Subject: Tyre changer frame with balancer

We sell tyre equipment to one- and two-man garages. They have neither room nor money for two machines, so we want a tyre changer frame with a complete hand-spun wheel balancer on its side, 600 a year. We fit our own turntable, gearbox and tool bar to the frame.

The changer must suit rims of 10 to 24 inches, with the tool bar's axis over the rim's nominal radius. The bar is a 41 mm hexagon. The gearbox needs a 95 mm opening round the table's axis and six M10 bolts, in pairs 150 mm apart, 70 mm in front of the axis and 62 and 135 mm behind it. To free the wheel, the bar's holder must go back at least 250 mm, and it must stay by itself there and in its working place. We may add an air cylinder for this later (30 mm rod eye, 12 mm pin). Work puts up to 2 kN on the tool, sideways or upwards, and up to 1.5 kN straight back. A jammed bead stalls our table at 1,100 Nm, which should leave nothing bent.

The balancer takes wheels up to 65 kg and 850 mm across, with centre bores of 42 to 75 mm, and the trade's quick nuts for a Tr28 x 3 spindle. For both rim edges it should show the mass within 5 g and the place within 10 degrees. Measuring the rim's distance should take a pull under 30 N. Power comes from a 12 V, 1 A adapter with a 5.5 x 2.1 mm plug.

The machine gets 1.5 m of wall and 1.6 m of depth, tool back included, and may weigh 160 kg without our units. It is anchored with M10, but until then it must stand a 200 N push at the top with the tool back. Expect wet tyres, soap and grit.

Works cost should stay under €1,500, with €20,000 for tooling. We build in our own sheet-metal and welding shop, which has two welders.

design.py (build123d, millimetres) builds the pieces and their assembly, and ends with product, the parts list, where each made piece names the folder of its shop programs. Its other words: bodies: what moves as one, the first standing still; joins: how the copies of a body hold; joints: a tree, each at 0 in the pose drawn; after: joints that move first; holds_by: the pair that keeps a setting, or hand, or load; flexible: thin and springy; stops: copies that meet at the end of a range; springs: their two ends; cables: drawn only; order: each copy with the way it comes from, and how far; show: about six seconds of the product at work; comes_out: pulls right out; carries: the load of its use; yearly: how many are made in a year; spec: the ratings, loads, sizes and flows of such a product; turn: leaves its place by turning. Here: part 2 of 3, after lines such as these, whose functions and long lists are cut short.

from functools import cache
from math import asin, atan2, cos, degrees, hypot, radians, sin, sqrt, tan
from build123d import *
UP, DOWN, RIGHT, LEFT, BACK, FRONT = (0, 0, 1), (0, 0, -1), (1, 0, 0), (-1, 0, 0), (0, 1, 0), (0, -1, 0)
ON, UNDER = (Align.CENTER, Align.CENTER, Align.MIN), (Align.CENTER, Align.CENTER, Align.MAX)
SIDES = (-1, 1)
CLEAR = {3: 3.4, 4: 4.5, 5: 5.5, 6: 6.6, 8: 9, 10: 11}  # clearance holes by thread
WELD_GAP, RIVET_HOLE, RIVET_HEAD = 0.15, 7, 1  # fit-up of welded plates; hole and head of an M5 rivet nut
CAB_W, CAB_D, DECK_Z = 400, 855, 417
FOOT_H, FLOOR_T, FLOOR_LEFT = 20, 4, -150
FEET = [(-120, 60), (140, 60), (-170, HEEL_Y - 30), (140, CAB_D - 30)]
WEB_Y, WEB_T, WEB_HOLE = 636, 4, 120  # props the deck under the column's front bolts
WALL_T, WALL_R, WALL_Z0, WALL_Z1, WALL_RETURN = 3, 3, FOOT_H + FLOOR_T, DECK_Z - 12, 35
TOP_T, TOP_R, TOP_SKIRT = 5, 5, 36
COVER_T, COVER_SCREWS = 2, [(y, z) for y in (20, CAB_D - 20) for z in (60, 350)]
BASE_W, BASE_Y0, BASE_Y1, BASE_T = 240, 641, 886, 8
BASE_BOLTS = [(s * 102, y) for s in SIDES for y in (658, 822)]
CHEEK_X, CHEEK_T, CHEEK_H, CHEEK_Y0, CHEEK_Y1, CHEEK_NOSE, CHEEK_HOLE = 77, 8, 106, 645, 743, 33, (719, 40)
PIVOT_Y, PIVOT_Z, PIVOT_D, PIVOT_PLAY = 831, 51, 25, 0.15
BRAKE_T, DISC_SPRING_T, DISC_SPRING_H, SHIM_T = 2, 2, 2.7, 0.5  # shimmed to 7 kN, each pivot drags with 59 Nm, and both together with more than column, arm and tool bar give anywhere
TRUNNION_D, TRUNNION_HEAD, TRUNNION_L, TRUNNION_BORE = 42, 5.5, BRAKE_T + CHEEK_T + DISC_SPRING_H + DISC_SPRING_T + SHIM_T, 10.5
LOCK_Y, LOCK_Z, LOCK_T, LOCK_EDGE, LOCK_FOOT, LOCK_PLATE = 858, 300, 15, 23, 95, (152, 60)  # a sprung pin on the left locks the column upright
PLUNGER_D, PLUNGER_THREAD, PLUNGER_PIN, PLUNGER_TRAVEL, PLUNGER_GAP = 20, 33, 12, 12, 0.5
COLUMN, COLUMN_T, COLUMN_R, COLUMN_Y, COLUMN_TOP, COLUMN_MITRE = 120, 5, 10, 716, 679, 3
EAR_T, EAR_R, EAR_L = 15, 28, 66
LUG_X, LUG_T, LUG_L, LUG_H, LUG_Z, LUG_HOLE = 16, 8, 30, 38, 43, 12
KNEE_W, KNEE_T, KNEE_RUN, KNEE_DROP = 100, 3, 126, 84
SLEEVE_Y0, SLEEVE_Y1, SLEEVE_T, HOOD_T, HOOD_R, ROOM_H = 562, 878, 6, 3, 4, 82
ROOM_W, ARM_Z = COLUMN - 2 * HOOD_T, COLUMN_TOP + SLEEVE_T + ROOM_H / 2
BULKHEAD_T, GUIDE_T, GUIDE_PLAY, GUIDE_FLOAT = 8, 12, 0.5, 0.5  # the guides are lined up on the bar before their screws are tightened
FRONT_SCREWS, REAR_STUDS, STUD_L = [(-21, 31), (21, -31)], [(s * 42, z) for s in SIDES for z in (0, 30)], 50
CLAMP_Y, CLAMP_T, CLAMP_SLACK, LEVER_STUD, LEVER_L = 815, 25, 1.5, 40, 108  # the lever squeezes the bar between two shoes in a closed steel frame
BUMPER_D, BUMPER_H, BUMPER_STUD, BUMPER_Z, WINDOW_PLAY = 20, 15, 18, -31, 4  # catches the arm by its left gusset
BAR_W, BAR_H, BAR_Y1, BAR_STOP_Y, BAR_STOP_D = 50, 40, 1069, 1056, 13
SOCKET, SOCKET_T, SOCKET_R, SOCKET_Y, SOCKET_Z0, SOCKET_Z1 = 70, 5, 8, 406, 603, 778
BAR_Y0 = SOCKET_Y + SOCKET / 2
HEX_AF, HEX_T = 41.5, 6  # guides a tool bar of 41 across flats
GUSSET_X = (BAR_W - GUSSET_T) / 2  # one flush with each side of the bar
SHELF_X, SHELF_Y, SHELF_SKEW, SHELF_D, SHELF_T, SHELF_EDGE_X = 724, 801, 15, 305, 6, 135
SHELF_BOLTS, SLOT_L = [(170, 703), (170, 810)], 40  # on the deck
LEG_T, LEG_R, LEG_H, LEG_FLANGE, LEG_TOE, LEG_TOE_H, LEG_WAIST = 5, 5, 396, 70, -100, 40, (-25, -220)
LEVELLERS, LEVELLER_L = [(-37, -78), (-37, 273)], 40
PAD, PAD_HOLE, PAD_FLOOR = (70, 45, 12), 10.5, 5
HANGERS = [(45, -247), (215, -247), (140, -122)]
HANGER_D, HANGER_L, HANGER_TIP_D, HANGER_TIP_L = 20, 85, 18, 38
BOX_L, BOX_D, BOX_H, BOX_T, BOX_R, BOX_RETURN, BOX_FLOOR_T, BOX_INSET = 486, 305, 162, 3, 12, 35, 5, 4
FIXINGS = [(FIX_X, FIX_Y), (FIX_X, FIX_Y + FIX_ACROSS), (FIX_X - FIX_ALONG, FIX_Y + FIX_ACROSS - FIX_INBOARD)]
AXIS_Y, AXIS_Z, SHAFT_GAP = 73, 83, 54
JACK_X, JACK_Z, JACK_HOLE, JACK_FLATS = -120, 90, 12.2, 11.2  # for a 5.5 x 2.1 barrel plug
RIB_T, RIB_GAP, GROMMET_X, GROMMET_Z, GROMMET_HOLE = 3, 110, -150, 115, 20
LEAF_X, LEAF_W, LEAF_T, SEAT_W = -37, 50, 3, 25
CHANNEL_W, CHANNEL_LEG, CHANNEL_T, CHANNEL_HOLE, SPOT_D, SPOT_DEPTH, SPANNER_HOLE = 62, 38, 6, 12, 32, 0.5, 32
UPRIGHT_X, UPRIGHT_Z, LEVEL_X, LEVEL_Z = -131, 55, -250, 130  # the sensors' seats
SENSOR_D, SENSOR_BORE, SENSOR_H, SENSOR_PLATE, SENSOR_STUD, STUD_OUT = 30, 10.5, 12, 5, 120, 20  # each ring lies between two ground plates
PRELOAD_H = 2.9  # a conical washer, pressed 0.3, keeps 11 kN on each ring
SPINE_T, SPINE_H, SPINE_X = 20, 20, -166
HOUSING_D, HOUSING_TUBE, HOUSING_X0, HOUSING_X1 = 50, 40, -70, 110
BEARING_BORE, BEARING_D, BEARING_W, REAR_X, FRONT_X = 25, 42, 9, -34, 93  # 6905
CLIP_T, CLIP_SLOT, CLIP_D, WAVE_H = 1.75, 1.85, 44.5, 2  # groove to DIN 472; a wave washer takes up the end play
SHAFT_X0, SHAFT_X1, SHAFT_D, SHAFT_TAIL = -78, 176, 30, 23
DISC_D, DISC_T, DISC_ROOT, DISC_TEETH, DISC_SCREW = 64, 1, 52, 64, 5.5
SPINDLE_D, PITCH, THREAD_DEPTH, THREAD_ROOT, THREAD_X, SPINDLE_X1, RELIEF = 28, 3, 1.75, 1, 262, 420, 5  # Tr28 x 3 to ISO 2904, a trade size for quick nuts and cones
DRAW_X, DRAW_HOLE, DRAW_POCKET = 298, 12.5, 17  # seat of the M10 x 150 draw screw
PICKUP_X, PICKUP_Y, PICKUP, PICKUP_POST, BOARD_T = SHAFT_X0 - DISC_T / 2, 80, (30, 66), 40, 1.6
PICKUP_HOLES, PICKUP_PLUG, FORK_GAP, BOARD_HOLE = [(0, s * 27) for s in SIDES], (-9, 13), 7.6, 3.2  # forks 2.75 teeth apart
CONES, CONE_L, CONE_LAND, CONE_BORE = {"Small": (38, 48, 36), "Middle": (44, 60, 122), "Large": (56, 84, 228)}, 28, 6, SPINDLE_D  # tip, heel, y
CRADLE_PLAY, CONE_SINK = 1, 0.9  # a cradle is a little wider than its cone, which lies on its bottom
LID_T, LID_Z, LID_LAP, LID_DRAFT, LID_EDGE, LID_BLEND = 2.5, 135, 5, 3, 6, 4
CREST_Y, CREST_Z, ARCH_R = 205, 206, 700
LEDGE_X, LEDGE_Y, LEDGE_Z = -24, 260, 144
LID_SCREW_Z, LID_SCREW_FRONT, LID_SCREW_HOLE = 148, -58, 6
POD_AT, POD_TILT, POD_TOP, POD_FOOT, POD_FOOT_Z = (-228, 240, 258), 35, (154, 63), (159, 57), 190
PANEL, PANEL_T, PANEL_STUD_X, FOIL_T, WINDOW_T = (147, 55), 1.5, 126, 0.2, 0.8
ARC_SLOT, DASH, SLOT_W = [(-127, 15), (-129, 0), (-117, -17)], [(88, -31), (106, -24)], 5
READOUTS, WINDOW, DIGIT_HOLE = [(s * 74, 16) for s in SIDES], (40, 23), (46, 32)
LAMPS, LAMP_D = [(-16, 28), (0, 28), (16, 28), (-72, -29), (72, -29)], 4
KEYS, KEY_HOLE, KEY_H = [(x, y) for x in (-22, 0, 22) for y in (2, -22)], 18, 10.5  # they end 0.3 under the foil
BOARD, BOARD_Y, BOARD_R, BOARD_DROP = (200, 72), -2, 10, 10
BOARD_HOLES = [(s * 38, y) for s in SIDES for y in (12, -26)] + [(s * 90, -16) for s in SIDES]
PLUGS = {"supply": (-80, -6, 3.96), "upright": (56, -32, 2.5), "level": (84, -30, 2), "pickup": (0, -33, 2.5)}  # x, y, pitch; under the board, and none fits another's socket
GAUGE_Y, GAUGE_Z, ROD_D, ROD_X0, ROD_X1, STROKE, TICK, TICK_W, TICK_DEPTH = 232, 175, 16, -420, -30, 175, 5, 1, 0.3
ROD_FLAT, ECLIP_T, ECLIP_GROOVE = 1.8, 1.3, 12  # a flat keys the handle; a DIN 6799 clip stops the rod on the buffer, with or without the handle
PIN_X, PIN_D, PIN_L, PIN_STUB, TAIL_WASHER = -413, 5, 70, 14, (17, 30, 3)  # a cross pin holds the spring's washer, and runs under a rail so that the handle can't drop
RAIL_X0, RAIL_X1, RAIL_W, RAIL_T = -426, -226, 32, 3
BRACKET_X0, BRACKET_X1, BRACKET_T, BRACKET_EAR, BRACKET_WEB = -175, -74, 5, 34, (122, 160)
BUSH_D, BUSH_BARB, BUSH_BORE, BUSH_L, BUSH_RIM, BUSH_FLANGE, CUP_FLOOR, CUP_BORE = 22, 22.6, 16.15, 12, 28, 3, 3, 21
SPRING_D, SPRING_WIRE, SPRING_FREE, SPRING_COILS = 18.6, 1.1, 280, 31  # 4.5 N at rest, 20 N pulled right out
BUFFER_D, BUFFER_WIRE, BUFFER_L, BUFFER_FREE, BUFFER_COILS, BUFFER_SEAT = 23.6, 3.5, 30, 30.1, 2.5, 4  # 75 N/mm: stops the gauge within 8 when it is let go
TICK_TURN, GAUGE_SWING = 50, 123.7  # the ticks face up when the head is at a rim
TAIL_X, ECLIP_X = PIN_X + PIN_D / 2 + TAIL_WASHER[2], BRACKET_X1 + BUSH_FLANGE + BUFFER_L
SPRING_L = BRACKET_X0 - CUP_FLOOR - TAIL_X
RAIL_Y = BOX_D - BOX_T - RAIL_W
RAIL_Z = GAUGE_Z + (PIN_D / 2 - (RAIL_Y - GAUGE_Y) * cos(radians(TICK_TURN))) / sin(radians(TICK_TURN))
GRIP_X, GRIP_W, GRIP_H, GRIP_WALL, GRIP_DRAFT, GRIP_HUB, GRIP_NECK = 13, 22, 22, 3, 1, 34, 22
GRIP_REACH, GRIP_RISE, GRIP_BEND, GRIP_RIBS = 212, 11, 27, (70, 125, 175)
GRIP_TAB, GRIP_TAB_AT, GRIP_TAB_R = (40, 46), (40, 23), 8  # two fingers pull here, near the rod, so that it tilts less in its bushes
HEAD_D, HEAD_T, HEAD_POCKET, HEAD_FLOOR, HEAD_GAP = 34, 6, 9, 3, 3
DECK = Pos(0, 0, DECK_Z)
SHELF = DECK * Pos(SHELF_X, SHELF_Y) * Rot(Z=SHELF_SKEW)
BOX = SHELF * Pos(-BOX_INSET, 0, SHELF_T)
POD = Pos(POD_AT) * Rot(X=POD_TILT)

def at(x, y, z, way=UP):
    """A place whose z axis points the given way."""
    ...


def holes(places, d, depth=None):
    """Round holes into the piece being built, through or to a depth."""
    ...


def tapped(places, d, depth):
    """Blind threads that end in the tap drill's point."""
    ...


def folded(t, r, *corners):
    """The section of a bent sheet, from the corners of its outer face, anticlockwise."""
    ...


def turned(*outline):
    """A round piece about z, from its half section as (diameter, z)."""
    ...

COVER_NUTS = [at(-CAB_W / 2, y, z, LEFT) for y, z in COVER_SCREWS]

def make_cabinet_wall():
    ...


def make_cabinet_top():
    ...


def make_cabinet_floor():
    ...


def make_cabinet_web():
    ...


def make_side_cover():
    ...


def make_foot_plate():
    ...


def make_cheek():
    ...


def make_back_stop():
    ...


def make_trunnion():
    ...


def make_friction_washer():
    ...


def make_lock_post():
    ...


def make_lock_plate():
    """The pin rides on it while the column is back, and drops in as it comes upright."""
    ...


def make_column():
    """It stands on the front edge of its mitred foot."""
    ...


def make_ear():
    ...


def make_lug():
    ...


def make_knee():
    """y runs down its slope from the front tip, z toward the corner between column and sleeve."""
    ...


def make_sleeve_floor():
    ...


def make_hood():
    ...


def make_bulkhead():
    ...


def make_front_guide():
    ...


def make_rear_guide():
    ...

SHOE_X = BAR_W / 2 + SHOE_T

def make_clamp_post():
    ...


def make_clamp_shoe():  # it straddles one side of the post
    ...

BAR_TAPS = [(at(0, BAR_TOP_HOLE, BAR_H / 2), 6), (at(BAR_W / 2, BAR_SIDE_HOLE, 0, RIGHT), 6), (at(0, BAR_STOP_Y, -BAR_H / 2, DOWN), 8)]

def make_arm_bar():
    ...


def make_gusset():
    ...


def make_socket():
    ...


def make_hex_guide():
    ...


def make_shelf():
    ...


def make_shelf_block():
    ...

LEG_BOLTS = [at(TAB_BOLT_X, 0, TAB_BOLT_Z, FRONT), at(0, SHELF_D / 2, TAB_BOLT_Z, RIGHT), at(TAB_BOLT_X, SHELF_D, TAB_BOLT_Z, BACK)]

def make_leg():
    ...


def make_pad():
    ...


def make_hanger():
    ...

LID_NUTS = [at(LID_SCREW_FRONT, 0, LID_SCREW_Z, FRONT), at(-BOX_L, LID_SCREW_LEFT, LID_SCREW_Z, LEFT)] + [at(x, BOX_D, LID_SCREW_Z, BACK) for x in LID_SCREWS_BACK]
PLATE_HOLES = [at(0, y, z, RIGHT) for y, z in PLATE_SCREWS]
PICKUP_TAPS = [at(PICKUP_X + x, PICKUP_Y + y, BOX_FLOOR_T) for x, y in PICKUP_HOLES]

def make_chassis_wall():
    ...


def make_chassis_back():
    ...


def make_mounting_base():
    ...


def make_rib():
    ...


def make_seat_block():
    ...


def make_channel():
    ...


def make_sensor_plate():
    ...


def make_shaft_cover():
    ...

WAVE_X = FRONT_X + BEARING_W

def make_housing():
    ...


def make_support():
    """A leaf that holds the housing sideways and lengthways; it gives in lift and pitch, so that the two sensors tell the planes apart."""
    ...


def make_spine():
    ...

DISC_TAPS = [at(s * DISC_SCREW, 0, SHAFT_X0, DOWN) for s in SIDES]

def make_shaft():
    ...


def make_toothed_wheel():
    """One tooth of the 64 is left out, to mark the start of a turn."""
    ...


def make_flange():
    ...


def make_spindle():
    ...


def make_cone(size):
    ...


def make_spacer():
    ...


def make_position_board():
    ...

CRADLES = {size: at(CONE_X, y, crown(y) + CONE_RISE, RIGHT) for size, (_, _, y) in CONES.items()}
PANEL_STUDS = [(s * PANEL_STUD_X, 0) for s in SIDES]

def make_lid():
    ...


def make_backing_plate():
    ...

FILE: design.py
def make_keypad():
    with BuildPart() as foil:
        with BuildSketch():
            Ellipse(*PANEL)
            with Locations(*READOUTS):
                Ellipse(*WINDOW, mode=Mode.SUBTRACT)
            SlotArc(Edge.make_three_point_arc(*ARC_SLOT), SLOT_W, mode=Mode.SUBTRACT)
            SlotCenterPoint((Vector(DASH[0]) + Vector(DASH[1])) / 2, DASH[1], SLOT_W, mode=Mode.SUBTRACT)
        extrude(amount=FOIL_T)
        holes(LAMPS, LAMP_D)
    return foil.part


def make_window():
    """One clear sheet under the whole foil: it seals readouts and lamps, and the foil seals its holes for the keys."""
    with BuildPart() as window:
        with BuildSketch():
            Ellipse(*PANEL)
        extrude(amount=WINDOW_T)
        holes(KEYS, KEY_HOLE)
    return window.part

def make_computer_board():
    with BuildPart() as board:
        with BuildSketch(), Locations((0, BOARD_Y)):
            RectangleRounded(*BOARD, BOARD_R)
        extrude(amount=BOARD_T)
        holes(BOARD_HOLES, BOARD_HOLE)
    return board.part


# ---- Distance gauge
def make_gauge_bracket():
    back, front, half = BOX_D - BOX_T, GAUGE_Y - BRACKET_EAR / 2, BRACKET_EAR / 2
    with BuildPart() as bracket:
        with BuildSketch(Plane.XY.offset(BRACKET_WEB[0])):
            add(folded(BRACKET_T, BRACKET_T, (BRACKET_X1, front), (BRACKET_X1, back), (BRACKET_X0, back), (BRACKET_X0, front)))
        extrude(amount=GAUGE_Z + half - BRACKET_WEB[0], dir=UP)
        with BuildSketch(Plane.YZ):
            Polygon((back, BRACKET_WEB[0]), (back, BRACKET_WEB[1]), (back - 15, BRACKET_WEB[1]), (GAUGE_Y + half, GAUGE_Z + half), (front, GAUGE_Z + half),
                    (front, GAUGE_Z - half), (back - 15, BRACKET_WEB[0]), align=None)
        extrude(amount=BOX_L, both=True, mode=Mode.INTERSECT)
        holes([at(BRACKET_X1, GAUGE_Y, GAUGE_Z, RIGHT)], BUSH_D)
    return bracket.part


def make_gauge_rail():
    with BuildPart() as rail:
        Box(RAIL_X1 - RAIL_X0, RAIL_W, RAIL_T, align=Align.MIN)
    return rail.part


BARB_Z = -BRACKET_T - 0.2
BUSH_NOSE = [(BUSH_D - 1, -BUSH_L), (BUSH_BARB, BARB_Z - 1), (BUSH_BARB, BARB_Z)]
BUSH_SHANK = BUSH_NOSE + [(BUSH_D, BARB_Z), (BUSH_D, 0), (BUSH_RIM, 0)]
CUP_L, SEAT_L, SEAT_BORE = BRACKET_X0 - TAIL_X - STROKE, BUSH_FLANGE + BUFFER_SEAT, BUFFER_D - 0.1


def make_gauge_bush():
    """Its shallow cup grips the buffer spring's end coil."""
    return turned((BUSH_BORE, -BUSH_L), *BUSH_SHANK, (BUSH_RIM, SEAT_L), (SEAT_BORE, SEAT_L), (SEAT_BORE, BUSH_FLANGE), (BUSH_BORE, BUSH_FLANGE))


def make_stop_bush():
    """Its cup seats the spring, and its rim stops the rod."""
    return turned((BUSH_BORE, -BUSH_L), *BUSH_SHANK, (BUSH_RIM, CUP_L), (CUP_BORE, CUP_L), (CUP_BORE, CUP_FLOOR), (BUSH_BORE, CUP_FLOOR))


TICKS, ROD_TAP = [ROD_X1 - TICK * k for k in range(3, STROKE // TICK + 1)], 18
ECLIP_SLOT, GRIP_STOP = ECLIP_T + 0.05, ECLIP_X + 3


def make_gauge_rod():
    with BuildPart() as rod:
        add(turned((0, ROD_X0), (ROD_D, ROD_X0), (ROD_D, ECLIP_X), (ECLIP_GROOVE, ECLIP_X), (ECLIP_GROOVE, ECLIP_X + ECLIP_SLOT), (ROD_D, ECLIP_X + ECLIP_SLOT),
                   (ROD_D, ROD_X1), (0, ROD_X1)), rotation=(0, 90, 0))
        with Locations(*[(x, 0, ROD_D / 2) for x in TICKS]):
            Box(TICK_W, ROD_D, 2 * TICK_DEPTH, mode=Mode.SUBTRACT)
        with Locations((ECLIP_X + ECLIP_SLOT, 0, ROD_D / 2 - ROD_FLAT)):
            Box(ROD_D, ROD_D, ROD_D, align=(Align.MIN, Align.CENTER, Align.MIN), mode=Mode.SUBTRACT)
        holes([at(PIN_X, 0, 0)], PIN_D)
        tapped([at(ROD_X1, 0, 0, RIGHT)], 6, ROD_TAP)
    return rod.part


def make_gauge_spring():
    return turned((SPRING_D - 2 * SPRING_WIRE, 0), (SPRING_D, 0), (SPRING_D, SPRING_L), (SPRING_D - 2 * SPRING_WIRE, SPRING_L))


def make_buffer_spring():
    return turned((BUFFER_D - 2 * BUFFER_WIRE, 0), (BUFFER_D, 0), (BUFFER_D, BUFFER_L), (BUFFER_D - 2 * BUFFER_WIRE, BUFFER_L))


GRIP_END, GRIP_LENGTH = LEDGE_Z + HEAD_T + HEAD_GAP - GAUGE_Z, GRIP_X - GRIP_STOP
HEAD_SEAT = Pos(GRIP_REACH, GRIP_END) * Rot(X=90 - GRIP_DRAFT) * Pos(0, GRIP_W / 2)


def grip_outline(inset):
    half = GRIP_H / 2 - inset
    with BuildSketch() as outline:
        Polygon((0, -half), (GRIP_REACH - half, GRIP_RISE - half), (GRIP_REACH - half, GRIP_END + inset), (GRIP_REACH + half, GRIP_END + inset),
                (GRIP_REACH + half, GRIP_RISE + half), (0, half), align=None)
        for s in SIDES:
            fillet(outline.vertices().sort_by_distance((GRIP_REACH + s * half, GRIP_RISE + s * half))[0], GRIP_BEND + s * half)
    return outline.sketch


@cache
def handle_moulding():
    """The handle as it leaves the mould: its open, ribbed side on z = 0, the rod's axis along z."""
    with BuildPart() as handle:
        with BuildSketch():
            add(grip_outline(0))
            Circle(GRIP_HUB / 2)
        extrude(amount=GRIP_W, taper=GRIP_DRAFT)
        with BuildSketch(), Locations(GRIP_TAB_AT):
            RectangleRounded(*GRIP_TAB, GRIP_TAB_R)
        extrude(amount=GRIP_WALL, taper=GRIP_DRAFT)
        with BuildSketch(Plane.XY.offset(GRIP_W)):
            Circle(GRIP_NECK / 2)
        extrude(amount=GRIP_LENGTH - GRIP_W, taper=GRIP_DRAFT)
        with BuildSketch():
            add(grip_outline(GRIP_WALL))
            Circle(GRIP_HUB / 2, mode=Mode.SUBTRACT)
            with Locations(*[(x, 0) for x in GRIP_RIBS]):
                Rectangle(1.5, 4 * GRIP_H, mode=Mode.SUBTRACT)
            for amount in (-2, 2):  # rounds the pockets' corners
                offset(amount=amount)
            Circle(GRIP_HUB / 2 - GRIP_WALL)
        extrude(amount=GRIP_W - GRIP_WALL, taper=GRIP_DRAFT, mode=Mode.SUBTRACT)
        fillet(handle.faces().filter_by_position(Axis.Z, GRIP_W - GRIP_WALL - 0.01, GRIP_W - GRIP_WALL + 0.01).filter_by(Plane.XY).edges(), 1)
        with BuildSketch():
            Circle(GRIP_NECK / 2 - GRIP_WALL)
        extrude(amount=GRIP_X - ROD_X1 - GRIP_WALL, taper=GRIP_DRAFT, mode=Mode.SUBTRACT)
        with BuildSketch(Plane.XY.offset(GRIP_LENGTH)):
            Circle(ROD_D / 2 + 0.1)
            with PolarLocations(ROD_D / 2 - ROD_FLAT + 0.15, 1, 90 - TICK_TURN):
                Rectangle(ROD_D, ROD_D, align=(Align.MIN, Align.CENTER), mode=Mode.SUBTRACT)
        extrude(amount=GRIP_STOP - ROD_X1, mode=Mode.SUBTRACT)
        Hole(CLEAR[6] / 2)
    return handle.part


def make_gauge_handle():
    with BuildPart() as handle:
        add(handle_moulding())
        holes([HEAD_SEAT], CLEAR[4], GRIP_WALL + 1)
    return handle.part


HEAD = [(HEAD_D - 2, 0), (HEAD_D, 1), (HEAD_D, HEAD_T - 1), (HEAD_D - 2, HEAD_T)]


def make_gauge_head():
    return turned((CLEAR[4], 0), *HEAD, (HEAD_POCKET, HEAD_T), (HEAD_POCKET, HEAD_FLOOR), (CLEAR[4], HEAD_FLOOR))

# ---- Bought parts
HEADS = {"socket": {6: (10, 6), 8: (13, 8), 10: (16, 10)}, "button": {4: (7.6, 2.2), 5: (9.5, 2.75), 6: (10.5, 3.3), 8: (14, 4.4), 10: (17.5, 5.5), 3: (5.7, 1.65)}, "hex": {8: (13, 5.3), 10: (16, 6.4)}}
NUTS, NYLON_RINGS, THIN_NUT = {4: (7, 3.2), 5: (8, 4.7), 8: (13, 6.8), 10: (16, 8.4), 20: (30, 10)}, {4: 1.8, 8: 2.4, 10: 3}, 5
WASHERS = {6: (6.4, 12, 1.6), 8: (8.4, 16, 1.6), 10: (10.5, 20, 2)}


@cache
def make_screw(kind, d, length):
    across, high = HEADS[kind][d]
    with BuildPart() as screw:
        with BuildSketch():
            RegularPolygon(across / 2, 6, major_radius=False) if kind == "hex" else Circle(across / 2)
        extrude(amount=high)
        if kind == "button":
            chamfer(screw.edges().sort_by(Axis.Z)[-1], 0.65 * high)
        if kind != "hex":
            with BuildSketch(Plane.XY.offset(high)):
                RegularPolygon(d * (0.4 if kind == "socket" else 0.3), 6, major_radius=False)
            extrude(amount=-high / 2, mode=Mode.SUBTRACT)
        Cylinder(d / 2, length, align=UNDER)
    return screw.part

@cache
def make_nut(d, high=None, locking=False):
    across, usual = NUTS[d]
    with BuildPart() as nut:
        with BuildSketch():
            RegularPolygon(across / 2, 6, major_radius=False)
        extrude(amount=high or usual)
        if locking:
            Cylinder(0.47 * across, usual + NYLON_RINGS[d], align=ON)
        Hole(d / 2)
    return nut.part


@cache
def make_ring(bore, d, high):
    """Washers, sensors, pins and, without a bore, studs."""
    return turned((bore, 0), (d, 0), (d, high), (bore, high))


def make_stud(d, length):
    return turned((0, -length), (d, -length), (d, 0), (0, 0))


@cache
def make_rivet_nut():  # drawn as it is before its neck is folded behind the sheet
    return turned((5, -12), (6.9, -12), (6.9, 0), (10, 0), (10, RIVET_HEAD), (5.6, RIVET_HEAD), (5.6, -6.5), (5, -6.5))


def make_disc_spring(bore, d, t, high):
    """As it sits, pressed partly flat."""
    return turned((d, 0), (d, t), (bore, high), (bore, high - t))


@cache
def make_bearing_ring(outer):
    """The outer ring carries the shields, and the inner one the row of balls, drawn as one ring"""
    with BuildPart() as ring:
        add(make_ring(30.4, BEARING_D, BEARING_W) if outer else make_ring(BEARING_BORE, 30.2, BEARING_W))
        with Locations((0, 0, BEARING_W / 2)):
            Torus((BEARING_BORE + BEARING_D) / 4, 2.4 + 0.03 * outer, mode=Mode.SUBTRACT if outer else Mode.ADD)
    return ring.part


def make_wave_washer():
    t = 0.5
    wave = lambda r: Edge.make_spline([(r * cos(a), r * sin(a), (WAVE_H - t) / 2 * (1 + cos(3 * a))) for a in map(radians, range(0, 360, 10))], periodic=True)
    with BuildPart() as washer:
        extrude(Face.make_surface_from_curves(wave(35 / 2), wave(41.6 / 2)), amount=t, dir=UP)
    return washer.part


def make_grommet():
    with BuildPart() as grommet:
        with Locations((0, 0, 1), (0, 0, -RIB_T - 1)):
            Cylinder(25 / 2, 2)
        fillet(grommet.edges(), 0.8)
        Cylinder(GROMMET_HOLE / 2, RIB_T, align=UNDER)
        Hole(15 / 2)
    return grommet.part


def make_foot_rubber(d, high, plate):
    return turned((0, -high), (0.84 * d, -high), (d, 0), (d - 2, 0), (d - 2, -plate), (0, -plate))


def make_foot_stud(d, plate, thread, length):
    return turned((0, -plate), (d - 2, -plate), (d - 2, 0), (thread, 0), (thread, length), (0, length))


def make_clamp_lever():
    with BuildPart() as lever:
        for x, z, wide, high in ((0, 29, 17, 14), (LEVER_L, 56, 19, 11)):
            with BuildSketch(Plane.YZ.offset(x)), Locations((0, z)):
                Ellipse(wide / 2, high / 2)
        loft()
        add(turned((0, -LEVER_STUD), (9.6, -LEVER_STUD), (12, 1.2 - LEVER_STUD), (12, 0), (21, 0), (21, 10), (28, 10), (25, 39), (21, 41), (0, 41)))
    return lever.part


def make_plunger_body():
    with BuildPart() as body:
        with BuildSketch():
            RegularPolygon(22 / 2, 6, major_radius=False)
        extrude(amount=10)
        Cylinder(PLUNGER_D / 2, PLUNGER_THREAD, align=UNDER)
        Hole(PLUNGER_PIN / 2 + 0.03)
    return body.part


def make_plunger_pin():
    tip = -PLUNGER_THREAD - PLUNGER_TRAVEL
    return turned((0, tip), (PLUNGER_PIN - 2, tip), (PLUNGER_PIN, tip + 1), (PLUNGER_PIN, 10.3), (20, 10.3), (22, 20), (33, 30), (31, 36), (18, 41), (0, 42.3))


def make_circlip():
    with BuildPart() as clip:
        with BuildSketch():
            Circle(CLIP_D / 2)
            with Locations((0, -0.8)):
                Circle(CLIP_D / 2 - 3.3, mode=Mode.SUBTRACT)
            with Locations((0, 5.9 - CLIP_D / 2)):
                Rectangle(17, 5.9, align=UNDER[1:])
            Circle(CLIP_D / 2, mode=Mode.INTERSECT)
            Rectangle(7.1, CLIP_D, align=UNDER[1:], mode=Mode.SUBTRACT)
            with Locations(*[(s * 6, -18.6) for s in SIDES]):
                Circle(1.25, mode=Mode.SUBTRACT)
        extrude(amount=CLIP_T)
    return clip.part


def make_gauge_clip():
    with BuildPart() as clip:
        with BuildSketch():
            Circle(23 / 2)
            Circle(ECLIP_GROOVE / 2, mode=Mode.SUBTRACT)
            Rectangle(23, 10.5, align=(Align.MIN, Align.CENTER), mode=Mode.SUBTRACT)
        extrude(amount=ECLIP_T)
    return clip.part


@cache
def make_board_post():
    with BuildPart() as post:
        with BuildSketch():
            RegularPolygon(5.5 / 2, 6, major_radius=False, rotation=30)
        extrude(amount=PICKUP_POST)
        holes([at(0, 0, PICKUP_POST)], 3, 6)
        Cylinder(3 / 2, 4, align=UNDER)
    return post.part


def make_jack():
    with BuildPart() as jack:
        Cylinder(12 / 2, 14, align=UNDER)
        Box(12, 11, 28, mode=Mode.INTERSECT)
        add(turned((0, 0), (13.8, 0), (13.8, 1.5), (12.8, 2), (0, 2)))
        holes([at(0, 0, 2)], 6.3, 10)
    return jack.part


def make_jack_contacts():
    with BuildPart() as contacts:
        with Locations((0, 0, -8)):
            Cylinder(1, 9, align=ON)
        fillet(contacts.edges().group_by(Axis.Z)[-1], 0.6)
        with Locations(*[(0, y, -14) for y in (-4, 0, 4)]):
            Box(2.2, 0.4, 4.5, align=UNDER)
        holes([at(0, 0, -16.9, BACK)], 1.23)
    return contacts.part


def make_jack_nut():
    with BuildPart() as nut:
        with BuildSketch(Plane.XY.offset(-2)):
            RegularPolygon(14 / 2, 6, major_radius=False, rotation=30)
            Circle(12.04 / 2, mode=Mode.SUBTRACT)
        extrude(amount=-4.3)
    return nut.part


def make_quick_nut():  # its outside only, with the thread as a plain bore
    with BuildPart() as nut:
        Cylinder(30, 40, align=ON)
        with Locations((0, 0, 20)):
            Cylinder(8, 170, rotation=(90, 0, 0))
        Hole(SPINDLE_D / 2)
    return nut.part


def on_axis(x, way=RIGHT):
    return BOX * at(x, AXIS_Y, AXIS_Z, way)


def on_gauge(x, way=RIGHT):
    return BOX * at(x, GAUGE_Y, GAUGE_Z, way)


def lift(z):
    return Pos(0, 0, z)


GUIDE_SEATS = [DECK * at(x, y, ARM_Z + z, way) for screws, y, way in ((FRONT_SCREWS, SLEEVE_Y0, FRONT), (REAR_STUDS, SLEEVE_Y1, BACK)) for x, z in screws]
GRIP = on_gauge(GRIP_X, LEFT) * Rot(Z=180)
SEATS = [BOX * at(UPRIGHT_X, AXIS_Y, UPRIGHT_Z), BOX * Pos(LEVEL_X, AXIS_Y, LEVEL_Z) * Rot(Y=90)]
ROD, PLUNGER = BOX * Pos(0, GAUGE_Y, GAUGE_Z) * Rot(X=TICK_TURN), DECK * at(-COLUMN / 2 - LOCK_T - PLUNGER_GAP - PLUNGER_THREAD, LOCK_Y, LOCK_Z, LEFT)
BRAKES, BUMPER = [DECK * at(s * (CHEEK_X + CHEEK_T), PIVOT_Y, PIVOT_Z, (s, 0, 0)) for s in SIDES], DECK * at(-GUSSET_X, SLEEVE_Y0, ARM_Z + BUMPER_Z, BACK)
SENSOR_Z = SENSOR_PLATE - SPOT_DEPTH
FLIP, PANEL_TOP, SKIRT_OUT = Rot(X=180), BOX * POD * lift(PANEL_T), LID_LAP - (LID_SCREW_Z - 4.75 - LID_Z) * tan(radians(LID_DRAFT))

if __name__ == "__main__":
    assembly = Compound(children=[
        Location() * make_cabinet_wall(),  # Cabinet wall-1
        DECK * make_cabinet_top(),  # Cabinet top-1
        lift(FOOT_H) * make_cabinet_floor(),  # Cabinet floor-1
        Pos(0, WEB_Y) * make_cabinet_web(),  # Cabinet web-1
        *[p * make_rivet_nut() for p in COVER_NUTS + [BOX * q for q in LID_NUTS]],  # Rivet nut
        Pos(-CAB_W / 2 - RIVET_HEAD) * make_side_cover(),  # Side cover-1
        *[p * lift(RIVET_HEAD + COVER_T) * make_screw("button", 5, 16) for p in COVER_NUTS],  # Cover screw
        *[at(x, y, FOOT_H) * make_foot_rubber(40, FOOT_H, 2) for x, y in FEET],  # Foot rubber
        *[at(x, y, FOOT_H) * make_foot_stud(40, 2, 8, 23) for x, y in FEET],  # Foot stud
        *[at(x, y, WALL_Z0) * make_nut(8) for x, y in FEET],  # Foot nut
        DECK * make_foot_plate(),  # Foot plate-1
        *[DECK * Pos(s * (CHEEK_X + CHEEK_T / 2), 0) * make_cheek() for s in SIDES],  # Cheek
        DECK * Pos(0, BASE_Y1) * make_back_stop(),  # Back stop-1
        *[DECK * at(x, y, BASE_T) * make_screw("button", 10, 30) for x, y in BASE_BOLTS],  # Column screw
        *[DECK * at(x, y, -TOP_T, DOWN) * make_ring(*WASHERS[10]) for x, y in BASE_BOLTS],  # Column washer
        *[DECK * at(x, y, -TOP_T - WASHERS[10][2], DOWN) * make_nut(10, locking=True) for x, y in BASE_BOLTS],  # Column nut
        DECK * Pos(0, COLUMN_Y + COLUMN / 2) * make_column(),  # Column-1
        *[DECK * Pos(s * (COLUMN + EAR_T) / 2, PIVOT_Y, PIVOT_Z) * Rot(Y=90 - 90 * s) * make_ear() for s in SIDES],  # Ear
        *[DECK * Pos(s * (LUG_X + LUG_T / 2), COLUMN_Y, LUG_Z) * make_lug() for s in SIDES],  # Lug
        *[DECK * at(s * (COLUMN / 2 + EAR_T), PIVOT_Y, PIVOT_Z, (s, 0, 0)) * make_trunnion() for s in SIDES],  # Trunnion
        *[DECK * at(s * (COLUMN / 2 + EAR_T + TRUNNION_L + TRUNNION_HEAD), PIVOT_Y, PIVOT_Z, (s, 0, 0)) * make_screw("hex", 10, 35) for s in SIDES],  # Pivot bolt
        *[DECK * at(s * (COLUMN / 2 + EAR_T), PIVOT_Y, PIVOT_Z, (s, 0, 0)) * make_friction_washer() for s in SIDES],  # Friction washer
        *[p * lift(z) * make_disc_spring(25.4, 50, DISC_SPRING_T, DISC_SPRING_H) for p in BRAKES for z in (0, DISC_SPRING_T)],  # Disc spring
        *[p * lift(DISC_SPRING_T + DISC_SPRING_H) * make_ring(25, 35, SHIM_T) for p in BRAKES],  # Brake shim
        DECK * Pos(-CHEEK_X) * make_lock_post(),  # Lock post-1
        DECK * Pos(-COLUMN / 2) * make_lock_plate(),  # Lock plate-1
        PLUNGER * make_plunger_body(),  # Plunger body-1
        PLUNGER * make_plunger_pin(),  # Plunger pin-1
        DECK * at(-CHEEK_X - LOCK_T, LOCK_Y, LOCK_Z, LEFT) * make_nut(PLUNGER_D),  # Plunger nut-1
        DECK * Pos(0, COLUMN_Y - KNEE_RUN, COLUMN_TOP) * Rot(X=-degrees(atan2(KNEE_DROP, KNEE_RUN))) * make_knee(),  # Knee-1
        DECK * Pos(0, SLEEVE_Y0, COLUMN_TOP) * make_sleeve_floor(),  # Sleeve floor-1
        DECK * Pos(0, SLEEVE_Y0, ARM_Z) * make_hood(),  # Hood-1
        *[DECK * Pos(0, y, ARM_Z) * make_bulkhead() for y in (SLEEVE_Y0 + GUIDE_T, SLEEVE_Y1 - GUIDE_T - BULKHEAD_T)],  # Bulkhead
        DECK * Pos(0, SLEEVE_Y0, ARM_Z) * make_front_guide(),  # Front guide-1
        DECK * Pos(0, SLEEVE_Y1 - GUIDE_T, ARM_Z) * make_rear_guide(),  # Rear guide-1
        *[p * make_ring(*WASHERS[8]) for p in GUIDE_SEATS],  # Guide washer
        *[p * lift(WASHERS[8][2]) * make_screw("button", 8, 25) for p in GUIDE_SEATS[:2]],  # Guide screw
        *[p * lift(STUD_L - GUIDE_T - BULKHEAD_T) * make_stud(8, STUD_L) for p in GUIDE_SEATS[2:]],  # Guide stud
        *[p * lift(WASHERS[8][2]) * make_nut(8, locking=True) for p in GUIDE_SEATS[2:]],  # Guide nut
        BUMPER * make_foot_rubber(BUMPER_D, BUMPER_H, 1.5),  # Bumper rubber-1
        BUMPER * make_foot_stud(BUMPER_D, 1.5, 6, BUMPER_STUD),  # Bumper stud-1
        DECK * Pos(0, CLAMP_Y, ARM_Z) * make_clamp_post(),  # Clamp post-1
        *[DECK * Pos(s * BAR_W / 2, CLAMP_Y, ARM_Z) * Rot(Z=-90 * s) * make_clamp_shoe() for s in SIDES],  # Clamp shoe
        DECK * at(-SHOE_X - LEVER_STUD, CLAMP_Y, ARM_Z, LEFT) * Rot(Z=90) * make_clamp_lever(),  # Clamp lever-1
        DECK * lift(ARM_Z) * make_arm_bar(),  # Arm bar-1
        *[DECK * Pos(s * GUSSET_X, BAR_Y0, ARM_Z - BAR_H / 2) * make_gusset() for s in SIDES],  # Gusset
        DECK * Pos(0, SOCKET_Y) * make_socket(),  # Socket-1
        *[DECK * Pos(0, SOCKET_Y, z) * make_hex_guide() for z in (SOCKET_Z0, SOCKET_Z1 - HEX_T)],  # Hex guide
        DECK * lift(ARM_Z) * BAR_TAPS[2][0] * make_screw("socket", 8, 12),  # Arm stop-1
        SHELF * make_shelf(),  # Shelf-1
        *[SHELF * p * lift(-LEG_T) * make_shelf_block() for p in LEG_BOLTS],  # Shelf block
        *[DECK * at(x, y, SHELF_T) * make_ring(*WASHERS[10]) for x, y in SHELF_BOLTS],  # Shelf washer
        *[DECK * at(x, y, SHELF_T + WASHERS[10][2]) * make_screw("hex", 10, 25) for x, y in SHELF_BOLTS],  # Shelf bolt
        *[DECK * at(x, y, -TOP_T, DOWN) * make_nut(10) for x, y in SHELF_BOLTS],  # Shelf nut
        SHELF * make_leg(),  # Leg-1
        *[SHELF * p * make_screw("hex", 10, 25) for p in LEG_BOLTS],  # Leg bolt
        *[SHELF * at(x, y, PAD_FLOOR + LEVELLER_L - DECK_Z) * make_screw("hex", 10, LEVELLER_L) for x, y in LEVELLERS],  # Levelling bolt
        *[SHELF * at(x, y, -LEG_H, DOWN) * make_nut(10, THIN_NUT) for x, y in LEVELLERS],  # Levelling nut
        *[SHELF * at(x, y, -DECK_Z) * make_pad() for x, y in LEVELLERS],  # Pad
        *[SHELF * at(-LEG_T, y, z, LEFT) * make_hanger() for y, z in HANGERS],  # Hanger
        *[SHELF * at(0, y, z, RIGHT) * make_screw("socket", 8, 20) for y, z in HANGERS],  # Hanger screw
        SHELF * at(-LEG_T - 2, *HANGERS[1], LEFT) * Pos(0, (SPINDLE_D - HANGER_D) / 2) * make_quick_nut(),  # Quick nut-1
        SHELF * at(-LEG_T - 2, *HANGERS[2], LEFT) * Pos(0, (CONE_BORE - HANGER_D) / 2) * make_spacer(),  # Spacer-1
        *[BOX * at(x, y, BOX_FLOOR_T) * make_ring(*WASHERS[8]) for x, y in FIXINGS],  # Fixing washer
        *[BOX * at(x, y, BOX_FLOOR_T + WASHERS[8][2]) * make_screw("hex", 8, 25) for x, y in FIXINGS],  # Fixing bolt
        *[BOX * at(x, y, -SHELF_T, DOWN) * make_nut(8) for x, y in FIXINGS],  # Fixing nut
        BOX * make_mounting_base(),  # Mounting base-1
        BOX * make_chassis_wall(),  # Chassis wall-1
        BOX * make_chassis_back(),  # Chassis back-1
        *[BOX * Pos(0, AXIS_Y + s * (RIB_GAP + RIB_T) / 2) * make_rib() for s in SIDES],  # Rib
        BOX * at(GROMMET_X, AXIS_Y + RIB_GAP / 2 + RIB_T, GROMMET_Z, BACK) * make_grommet(),  # Grommet-1
        *[BOX * Pos(LEAF_X, AXIS_Y + s * (RIB_GAP - SEAT_W) / 2, BOX_FLOOR_T) * make_seat_block() for s in SIDES],  # Seat block
        *[p * make_channel() for p in SEATS],  # Channel
        BOX * make_shaft_cover(),  # Shaft cover-1
        *[BOX * p * lift(BOX_T) * make_screw("button", 5, 12) for p in PLATE_HOLES],  # Shaft cover screw
        *[BOX * p * lift(-BOX_T) * FLIP * make_nut(5) for p in PLATE_HOLES],  # Shaft cover nut

        on_axis(0) * make_housing(),  # Housing-1
        BOX * Pos(LEAF_X, AXIS_Y, AXIS_Z - HOUSING_D / 2) * make_support(),  # Support-1
        BOX * Pos(0, AXIS_Y) * make_spine(),  # Spine-1
        *[BOX * at(LEAF_X, AXIS_Y + s * (RIB_GAP - SEAT_W) / 2, AXIS_Z - HOUSING_D / 2) * make_screw("socket", 10, 20) for s in SIDES],  # Support screw
        *[on_axis(x) * make_bearing_ring(True) for x in (REAR_X, FRONT_X)],  # Outer ring
        *[on_axis(x) * make_bearing_ring(False) for x in (REAR_X, FRONT_X)],  # Inner ring

        on_axis(0) * make_shaft(),  # Shaft-1
        on_axis(WAVE_X) * make_wave_washer(),  # Wave washer-1
        on_axis(WAVE_X + WAVE_H) * make_circlip(),  # Circlip-1
        on_axis(SHAFT_X0 - DISC_T) * make_toothed_wheel(),  # Toothed wheel-1
        *[on_axis(0) * p * lift(DISC_T) * make_screw("button", 4, 8) for p in DISC_TAPS],  # Wheel screw
        on_axis(0) * make_flange(),  # Flange-1
        on_axis(0) * make_spindle(),  # Spindle-1
        on_axis(DRAW_X) * make_screw("socket", 10, 150),  # Draw screw-1
        *[p * lift(SENSOR_Z) * make_ring(SENSOR_BORE, SENSOR_D, SENSOR_H) for p in SEATS],  # Sensor
        *[p * lift(z) * make_sensor_plate() for p in SEATS for z in (-SPOT_DEPTH, SENSOR_Z + SENSOR_H)],  # Sensor plate
        *[p * lift(-CHANNEL_T) * FLIP * make_disc_spring(10.5, 23, 2.5, PRELOAD_H) for p in SEATS],  # Sensor washer
        *[p * q * make_nut(10) for p in SEATS for q in (lift(SENSOR_Z + SENSOR_H + SENSOR_PLATE), lift(-CHANNEL_T - PRELOAD_H) * FLIP)],  # Sensor nut
        BOX * at(UPRIGHT_X, AXIS_Y, LEVEL_Z - SPINE_H / 2, DOWN) * make_nut(10),  # Sensor nut-5
        BOX * at(SPINE_X, AXIS_Y, LEVEL_Z, LEFT) * make_nut(10),  # Sensor nut-6
        *[p * lift(SENSOR_STUD - STUD_OUT) * make_stud(10, SENSOR_STUD) for p in SEATS],  # Sensor stud
        *[BOX * p * make_board_post() for p in PICKUP_TAPS],  # Board post
        BOX * Pos(PICKUP_X, PICKUP_Y, BOX_FLOOR_T + PICKUP_POST) * make_position_board(),  # Position board-1
        *[BOX * p * lift(PICKUP_POST + BOARD_T) * make_screw("button", 3, 6) for p in PICKUP_TAPS],  # Pickup screw
        BOX * at(JACK_X, BOX_D, JACK_Z, BACK) * make_jack(),  # Supply socket-1
        BOX * at(JACK_X, BOX_D, JACK_Z, BACK) * make_jack_contacts(),  # Supply contacts-1
        BOX * at(JACK_X, BOX_D - BOX_T + 2, JACK_Z, BACK) * make_jack_nut(),  # Supply socket nut-1
        BOX * make_gauge_bracket(),  # Gauge bracket-1
        BOX * Pos(RAIL_X0, RAIL_Y, RAIL_Z) * make_gauge_rail(),  # Gauge rail-1
        on_gauge(BRACKET_X1) * make_gauge_bush(),  # Gauge bush-1
        on_gauge(BRACKET_X0, LEFT) * make_stop_bush(),  # Stop bush-1
        ROD * make_gauge_rod(),  # Gauge rod-1
        ROD * Pos(PIN_X, 0, PIN_STUB - PIN_L) * make_ring(PIN_D - 2, PIN_D, PIN_L),  # Gauge pin-1
        on_gauge(ECLIP_X) * make_gauge_clip(),  # Gauge clip-1
        on_gauge(BRACKET_X1 + BUSH_FLANGE) * make_buffer_spring(),  # Buffer spring-1
        on_gauge(TAIL_X) * make_gauge_spring(),  # Gauge spring-1
        on_gauge(TAIL_X, LEFT) * make_ring(*TAIL_WASHER),  # Gauge washer-1
        on_gauge(ROD_X1 + GRIP_WALL + WASHERS[6][2]) * make_screw("socket", 6, 16),  # Gauge screw-1
        on_gauge(ROD_X1 + GRIP_WALL) * make_ring(*WASHERS[6]),  # Handle washer-1
        GRIP * make_gauge_handle(),  # Gauge handle-1
        GRIP * HEAD_SEAT * make_gauge_head(),  # Gauge head-1
        GRIP * HEAD_SEAT * lift(HEAD_FLOOR) * make_screw("button", 4, 12),  # Head screw-1
        GRIP * HEAD_SEAT * lift(-GRIP_WALL) * FLIP * make_nut(4, locking=True),  # Head nut-1
        BOX * make_lid(),  # Lid-1
        *[BOX * p * lift(SKIRT_OUT) * make_screw("button", 5, 16) for p in LID_NUTS],  # Lid screw
        BOX * POD * make_backing_plate(),  # Backing plate-1
        PANEL_TOP * lift(WINDOW_T) * make_keypad(),  # Keypad-1
        PANEL_TOP * make_window(),  # Window-1
        *[PANEL_TOP * at(x, y, 0, DOWN) * make_ring(3, 4.2, BOARD_DROP) for x, y in BOARD_HOLES],  # Standoff
        PANEL_TOP * lift(-BOARD_DROP - BOARD_T) * make_computer_board(),  # Computer board-1
        *[PANEL_TOP * at(x, y, -BOARD_DROP - BOARD_T, DOWN) * make_screw("button", 3, 6) for x, y in BOARD_HOLES],  # Board screw
        *[PANEL_TOP * at(x, y, 0, DOWN) * make_ring(0, 4, 10) for x, y in PANEL_STUDS],  # Panel stud
        *[BOX * POD * at(x, y, -LID_T, DOWN) * make_nut(4) for x, y in PANEL_STUDS],  # Panel nut
        BOX * lift(-CONE_SINK) * CRADLES["Small"] * make_cone("Small"),  # Small cone-1
        BOX * lift(-CONE_SINK) * CRADLES["Middle"] * make_cone("Middle"),  # Middle cone-1
        BOX * lift(-CONE_SINK) * CRADLES["Large"] * make_cone("Large"),  # Large cone-1
    ])


def made(material, finish, *names):
    return {name: {"folder": name.lower().replace(" ", "_"), "material": material, "finish": finish} for name in names}


def thread(male, d, pitch, z0, z1):
    return {"male": male, "d": d, "pitch": pitch, "from": [0, 0, z0], "to": [0, 0, z1]}


def each(name, count, first=1):
    return [f"{name}-{k}" for k in range(first, count + 1)]


def join(how, copy, *others):
    return [[other, copy, how] for other in others]


def point(frame, *xyz):
    return list((frame * Pos(*xyz)).position)


def along(frame, way):
    return list(Vector(point(frame, *way)) - frame.position)


def put(copies, way=UP, travel=200, frame=DECK):
    return {"put": [copies] if isinstance(copies, str) else copies, "from": along(frame, way), "travel": travel}


def fit(copies, way=UP, travel=200):
    return put(copies, way, travel, BOX)


def steer(copies, *moves, frame=BOX):
    return {"put": [copies] if isinstance(copies, str) else copies, "path": [along(frame, move) for move in moves]}


def group(name, first, *steps):
    return {"group": name, "steps": [{"put": [first]}, *steps]}


def leads(start, way, plug, layer=None, count=2):
    """Wires to a plug under the computer board: in one layer through the rib's grommet and in front of the gauge rod, or else behind the rod and clear of its pin."""
    x, y, pitch = PLUGS[plug]
    if layer is None:
        between = [(Pos(BRACKET_X0 - 25, LEDGE_Y, GAUGE_Z - 30), UP), (Pos(POD_AT[0] - 15, LEDGE_Y, CREST_Z + 10) * Rot(Y=-90), LEFT)]
    else:
        between = [(Pos(GROMMET_X, AXIS_Y + RIB_GAP / 2 + dy, GROMMET_Z + layer * 2.5), BACK) for dy in (-8, 12)] + [(Pos(POD_AT[0] + x, GAUGE_Y - 35, GAUGE_Z + 10), UP)]
    route = [(BOX * place, along(BOX, heading)) for place, heading in [(start, way), *between]] + [(PANEL_TOP * Pos(x, y, -BOARD_DROP - BOARD_T), along(PANEL_TOP, UP))]
    return [{"d": 1.5, "finish": f"{colour} plastic", "through": [["frame", point(place, (k - (count - 1) / 2) * pitch, 0, 0), heading] for place, heading in route]}
            for k, colour in enumerate(("red", "black", "yellow", "white")[:count])]


STEEL, PAINT, ZINC = "mild steel S235", "light grey paint", "zinc steel"
FOOT, CUSHION, JACK = "rubber foot with stud 40 x 20, M8 x 23, 75 kg", "rubber foot with stud 20 x 15, M6 x 18, 17 kg", "DC barrel socket, panel 5.5 x 2.1, M12, 24 V 1 A"
INDEX, BEARING = "index plunger M20x1.5, pin 12, travel 12, with rest position", "deep groove ball bearing 6905-2Z C3, 25 x 42 x 9"
# Pivot bolts, guide screws, the arm stop and the screws of rotor and gauge go in with thread locker, which is no piece here
STANDARD = {"Cover screw": "ISO7380 M5x16", "Foot nut": "ISO4032 M8", "Column screw": "ISO7380 M10x30", "Column nut": "ISO7040 M10", "Pivot bolt": "ISO4017 M10x35",
            "Column washer": "ISO7089 M10", "Plunger nut": "ISO4035 M20x1.5", "Gauge washer": "ISO7089 M16", "Gauge clip": "DIN6799 12",
            "Guide washer": "ISO7089 M8", "Guide screw": "ISO7380 M8x25", "Guide stud": "ROD M8x50", "Guide nut": "ISO7040 M8", "Arm stop": "ISO4762 M8x12",
            "Shelf washer": "ISO7089 M10", "Shelf bolt": "ISO4017 M10x25", "Shelf nut": "ISO4032 M10", "Leg bolt": "ISO4017 M10x25", "Levelling bolt": "ISO4017 M10x40",
            "Levelling nut": "ISO4035 M10", "Hanger screw": "ISO4762 M8x20", "Fixing nut": "ISO4032 M8", "Fixing washer": "ISO7089 M8", "Fixing bolt": "ISO4017 M8x25",
            "Shaft cover screw": "ISO7380 M5x12", "Shaft cover nut": "ISO4032 M5", "Support screw": "ISO4762 M10x20",
            "Wheel screw": "ISO7380 M4x8", "Draw screw": "ISO4762 M10x150", "Sensor nut": "ISO4032 M10",
            "Sensor stud": "ROD M10x120", "Pickup screw": "ISO7380 M3x6", "Gauge screw": "ISO4762 M6x16", "Handle washer": "ISO7089 M6", "Head screw": "ISO7380 M4x12",
            "Head nut": "ISO10511 M4", "Lid screw": "ISO7380 M5x16", "Standoff": "STANDOFF M3x10", "Board screw": "ISO7380 M3x6", "Panel stud": "STUD M4x10", "Panel nut": "ISO4032 M4"}
COLUMN_WELDMENT = ["Column-1", *each("Ear", 2), *each("Lug", 2), "Knee-1", "Sleeve floor-1", "Hood-1", *each("Bulkhead", 2), "Clamp post-1", "Lock plate-1"]
GUIDE_FIXINGS = [*each("Guide washer", 6), *each("Guide screw", 2), *each("Guide stud", 4), *each("Guide nut", 4)]

product = {
    "name": "Tyre changer frame with hand-spun wheel balancer",
    "yearly": 600,
    "pieces": {
        **made(STEEL, PAINT, "Cabinet wall", "Cabinet top", "Cabinet floor", "Side cover", "Foot plate", "Cheek", "Back stop", "Column", "Ear", "Lug", "Knee", "Sleeve floor", "Hood",
               "Bulkhead", "Clamp post", "Shelf", "Shelf block", "Leg", "Mounting base", "Chassis wall", "Chassis back", "Rib", "Seat block", "Channel", "Shaft cover", "Gauge bracket",
               "Cabinet web", "Lock post", "Lock plate", "Gauge rail"),
        **made(STEEL, ZINC, "Arm bar", "Gusset", "Socket", "Hex guide", "Pad", "Hanger", "Housing", "Spine", "Backing plate"),
        **made("structural steel S355", ZINC, "Support"),
        **made("steel C45", ZINC, "Trunnion", "Flange", "Small cone", "Middle cone", "Large cone"),
        **made("steel C45", "blackened steel", "Spindle", "Sensor plate"),
        **made("brass C360", "brass", "Clamp shoe"),
        **made("alloy steel 42CrMo4", "blackened steel", "Shaft"),  # bar bought hardened and tempered
        **made("stainless steel 304", "stainless steel", "Toothed wheel"),
        **made("acetal (POM)", "white plastic", "Front guide", "Rear guide", "Gauge bush", "Stop bush"),
        **made("aluminium 6061-T6", "aluminium", "Gauge rod", "Gauge head", "Spacer"),
        **made("ABS", "light grey plastic", "Lid"),
        **made("PA6-GF30", "light grey plastic", "Gauge handle"),
        **made("phenolic laminate", "brown plastic", "Friction washer"),
        "Keypad": {"folder": "keypad", "material": "PET", "finish": "white plastic", "flexible": True},
        **made("PET", "clear", "Window"),
        **made("FR4", "green plastic", "Computer board", "Position board"),
        **made("spring steel", "steel", "Gauge spring", "Buffer spring"),
        **{name: {"bought": size} for name, size in STANDARD.items()},
        "Foot rubber": {"bought": FOOT, "material": "rubber", "finish": "black rubber", "grams": 23},
        "Foot stud": {"bought": FOOT, "material": ZINC, "finish": ZINC, "grams": 25, "threads": [thread(True, 8, 1.25, 0, 23)]},
        "Rivet nut": {"bought": "blind rivet nut M5, flat head, sheet 0.5-3, steel", "material": ZINC, "finish": ZINC, "grams": 2, "threads": [thread(False, 5, 0.8, -6.5, -12)]},
        "Disc spring": {"bought": "disc spring 50 x 25.4 x 2 to DIN 2093 B, 3.4 free, drawn pressed to 2.7", "material": "spring steel", "finish": "blackened steel", "grams": 23},
        "Grommet": {"bought": "rubber grommet for a 20 mm hole, 20 x 15, 3 mm panel", "material": "rubber", "finish": "black rubber", "grams": 2.2, "flexible": True},
        "Brake shim": {"bought": "shim ring 25 x 35 x 0.5, steel, DIN 988", "material": "steel", "finish": "steel", "grams": 1.8},
        "Plunger body": {"bought": INDEX, "material": ZINC, "finish": ZINC, "grams": 66, "threads": [thread(True, PLUNGER_D, 1.5, -1, -PLUNGER_THREAD)]},
        "Plunger pin": {"bought": INDEX, "material": "steel pin, blackened, with a pa6 knob", "finish": "black plastic", "grams": 66},
        "Clamp lever": {"bought": "adjustable clamping lever M12 x 40, lever 108 mm, zinc", "material": "mild steel", "finish": "black paint", "grams": 290,
                        "threads": [thread(True, 12, 1.75, 0, -LEVER_STUD)]},
        "Bumper rubber": {"bought": CUSHION, "material": "rubber", "finish": "black rubber", "grams": 4.3},
        "Bumper stud": {"bought": CUSHION, "material": ZINC, "finish": ZINC, "grams": 6.4, "threads": [thread(True, 6, 1, 0, BUMPER_STUD)]},
        "Outer ring": {"bought": BEARING, "material": "bearing steel", "finish": "steel", "grams": 28},
        "Inner ring": {"bought": BEARING, "material": "bearing steel", "finish": "steel", "grams": 14},
        "Wave washer": {"bought": "wave spring washer for a 42 bore, 41.6 x 35 x 0.5, 75 N", "material": "spring steel", "finish": "steel", "grams": 1.6, "flexible": True},
        "Sensor washer": {"bought": "conical spring washer DIN 6796 M10, 10.5 x 23 x 2.5, 3.2 free, drawn pressed to 2.9", "material": "spring steel", "finish": "blackened steel", "grams": 6.5},
        "Quick nut": {"bought": "wheel balancer quick nut for a Tr28 x 3 spindle", "material": "PA6-GF30", "finish": "black plastic", "grams": 350},
        "Circlip": {"bought": "bore circlip DIN 472 42 x 1.75, groove 44.5 x 1.85", "material": "spring steel", "finish": "blackened steel", "grams": 5.4},
        "Sensor": {"bought": "piezo ring force sensor 30 x 10.5 x 12, 400 pC/N, 20 kN, two leads", "material": "steel", "finish": "steel", "grams": 50},
        "Board post": {"bought": "male-female hexagon standoff M3 x 40 + 4, 5.5 across flats, brass", "material": "brass", "finish": "brass", "grams": 9,
                       "threads": [thread(True, 3, 0.5, 0, -4), thread(False, 3, 0.5, PICKUP_POST, PICKUP_POST - 6)]},
        "Supply socket": {"bought": JACK, "material": "PA6-GF30", "finish": "black plastic", "grams": 2, "threads": [thread(True, 12, 1, -14, 0)]},
        "Supply contacts": {"bought": JACK, "material": "brass", "finish": "nickel", "grams": 0.4},
        "Supply socket nut": {"bought": JACK, "material": "brass", "finish": "nickel", "grams": 2, "threads": [thread(False, 12, 1, -6.3, -2)]},
        "Gauge pin": {"bought": "slotted spring pin ISO 8752 5 x 70, heavy duty", "material": "spring steel", "finish": "blackened steel", "grams": 6.5},
    },
    "bodies": {
        "frame": ["Cabinet wall-1"],
        "column": [*COLUMN_WELDMENT, *GUIDE_FIXINGS, "Front guide-1", "Rear guide-1", *each("Trunnion", 2), *each("Pivot bolt", 2), *each("Friction washer", 2),
                   *each("Brake shim", 2), *each("Clamp shoe", 2), "Bumper rubber-1", "Bumper stud-1"],
        "plunger": ["Plunger pin-1"],
        "lever": ["Clamp lever-1"],
        "arm": ["Arm bar-1", *each("Gusset", 2), "Socket-1", *each("Hex guide", 2), "Arm stop-1"],
        "rotor": ["Shaft-1", *each("Inner ring", 2), "Toothed wheel-1", *each("Wheel screw", 2), "Flange-1", "Spindle-1", "Draw screw-1"],
        "gauge": ["Gauge rod-1", "Gauge washer-1", "Gauge pin-1", "Gauge clip-1", "Gauge screw-1", "Handle washer-1", "Gauge handle-1", "Gauge head-1", "Head screw-1", "Head nut-1"],
    },
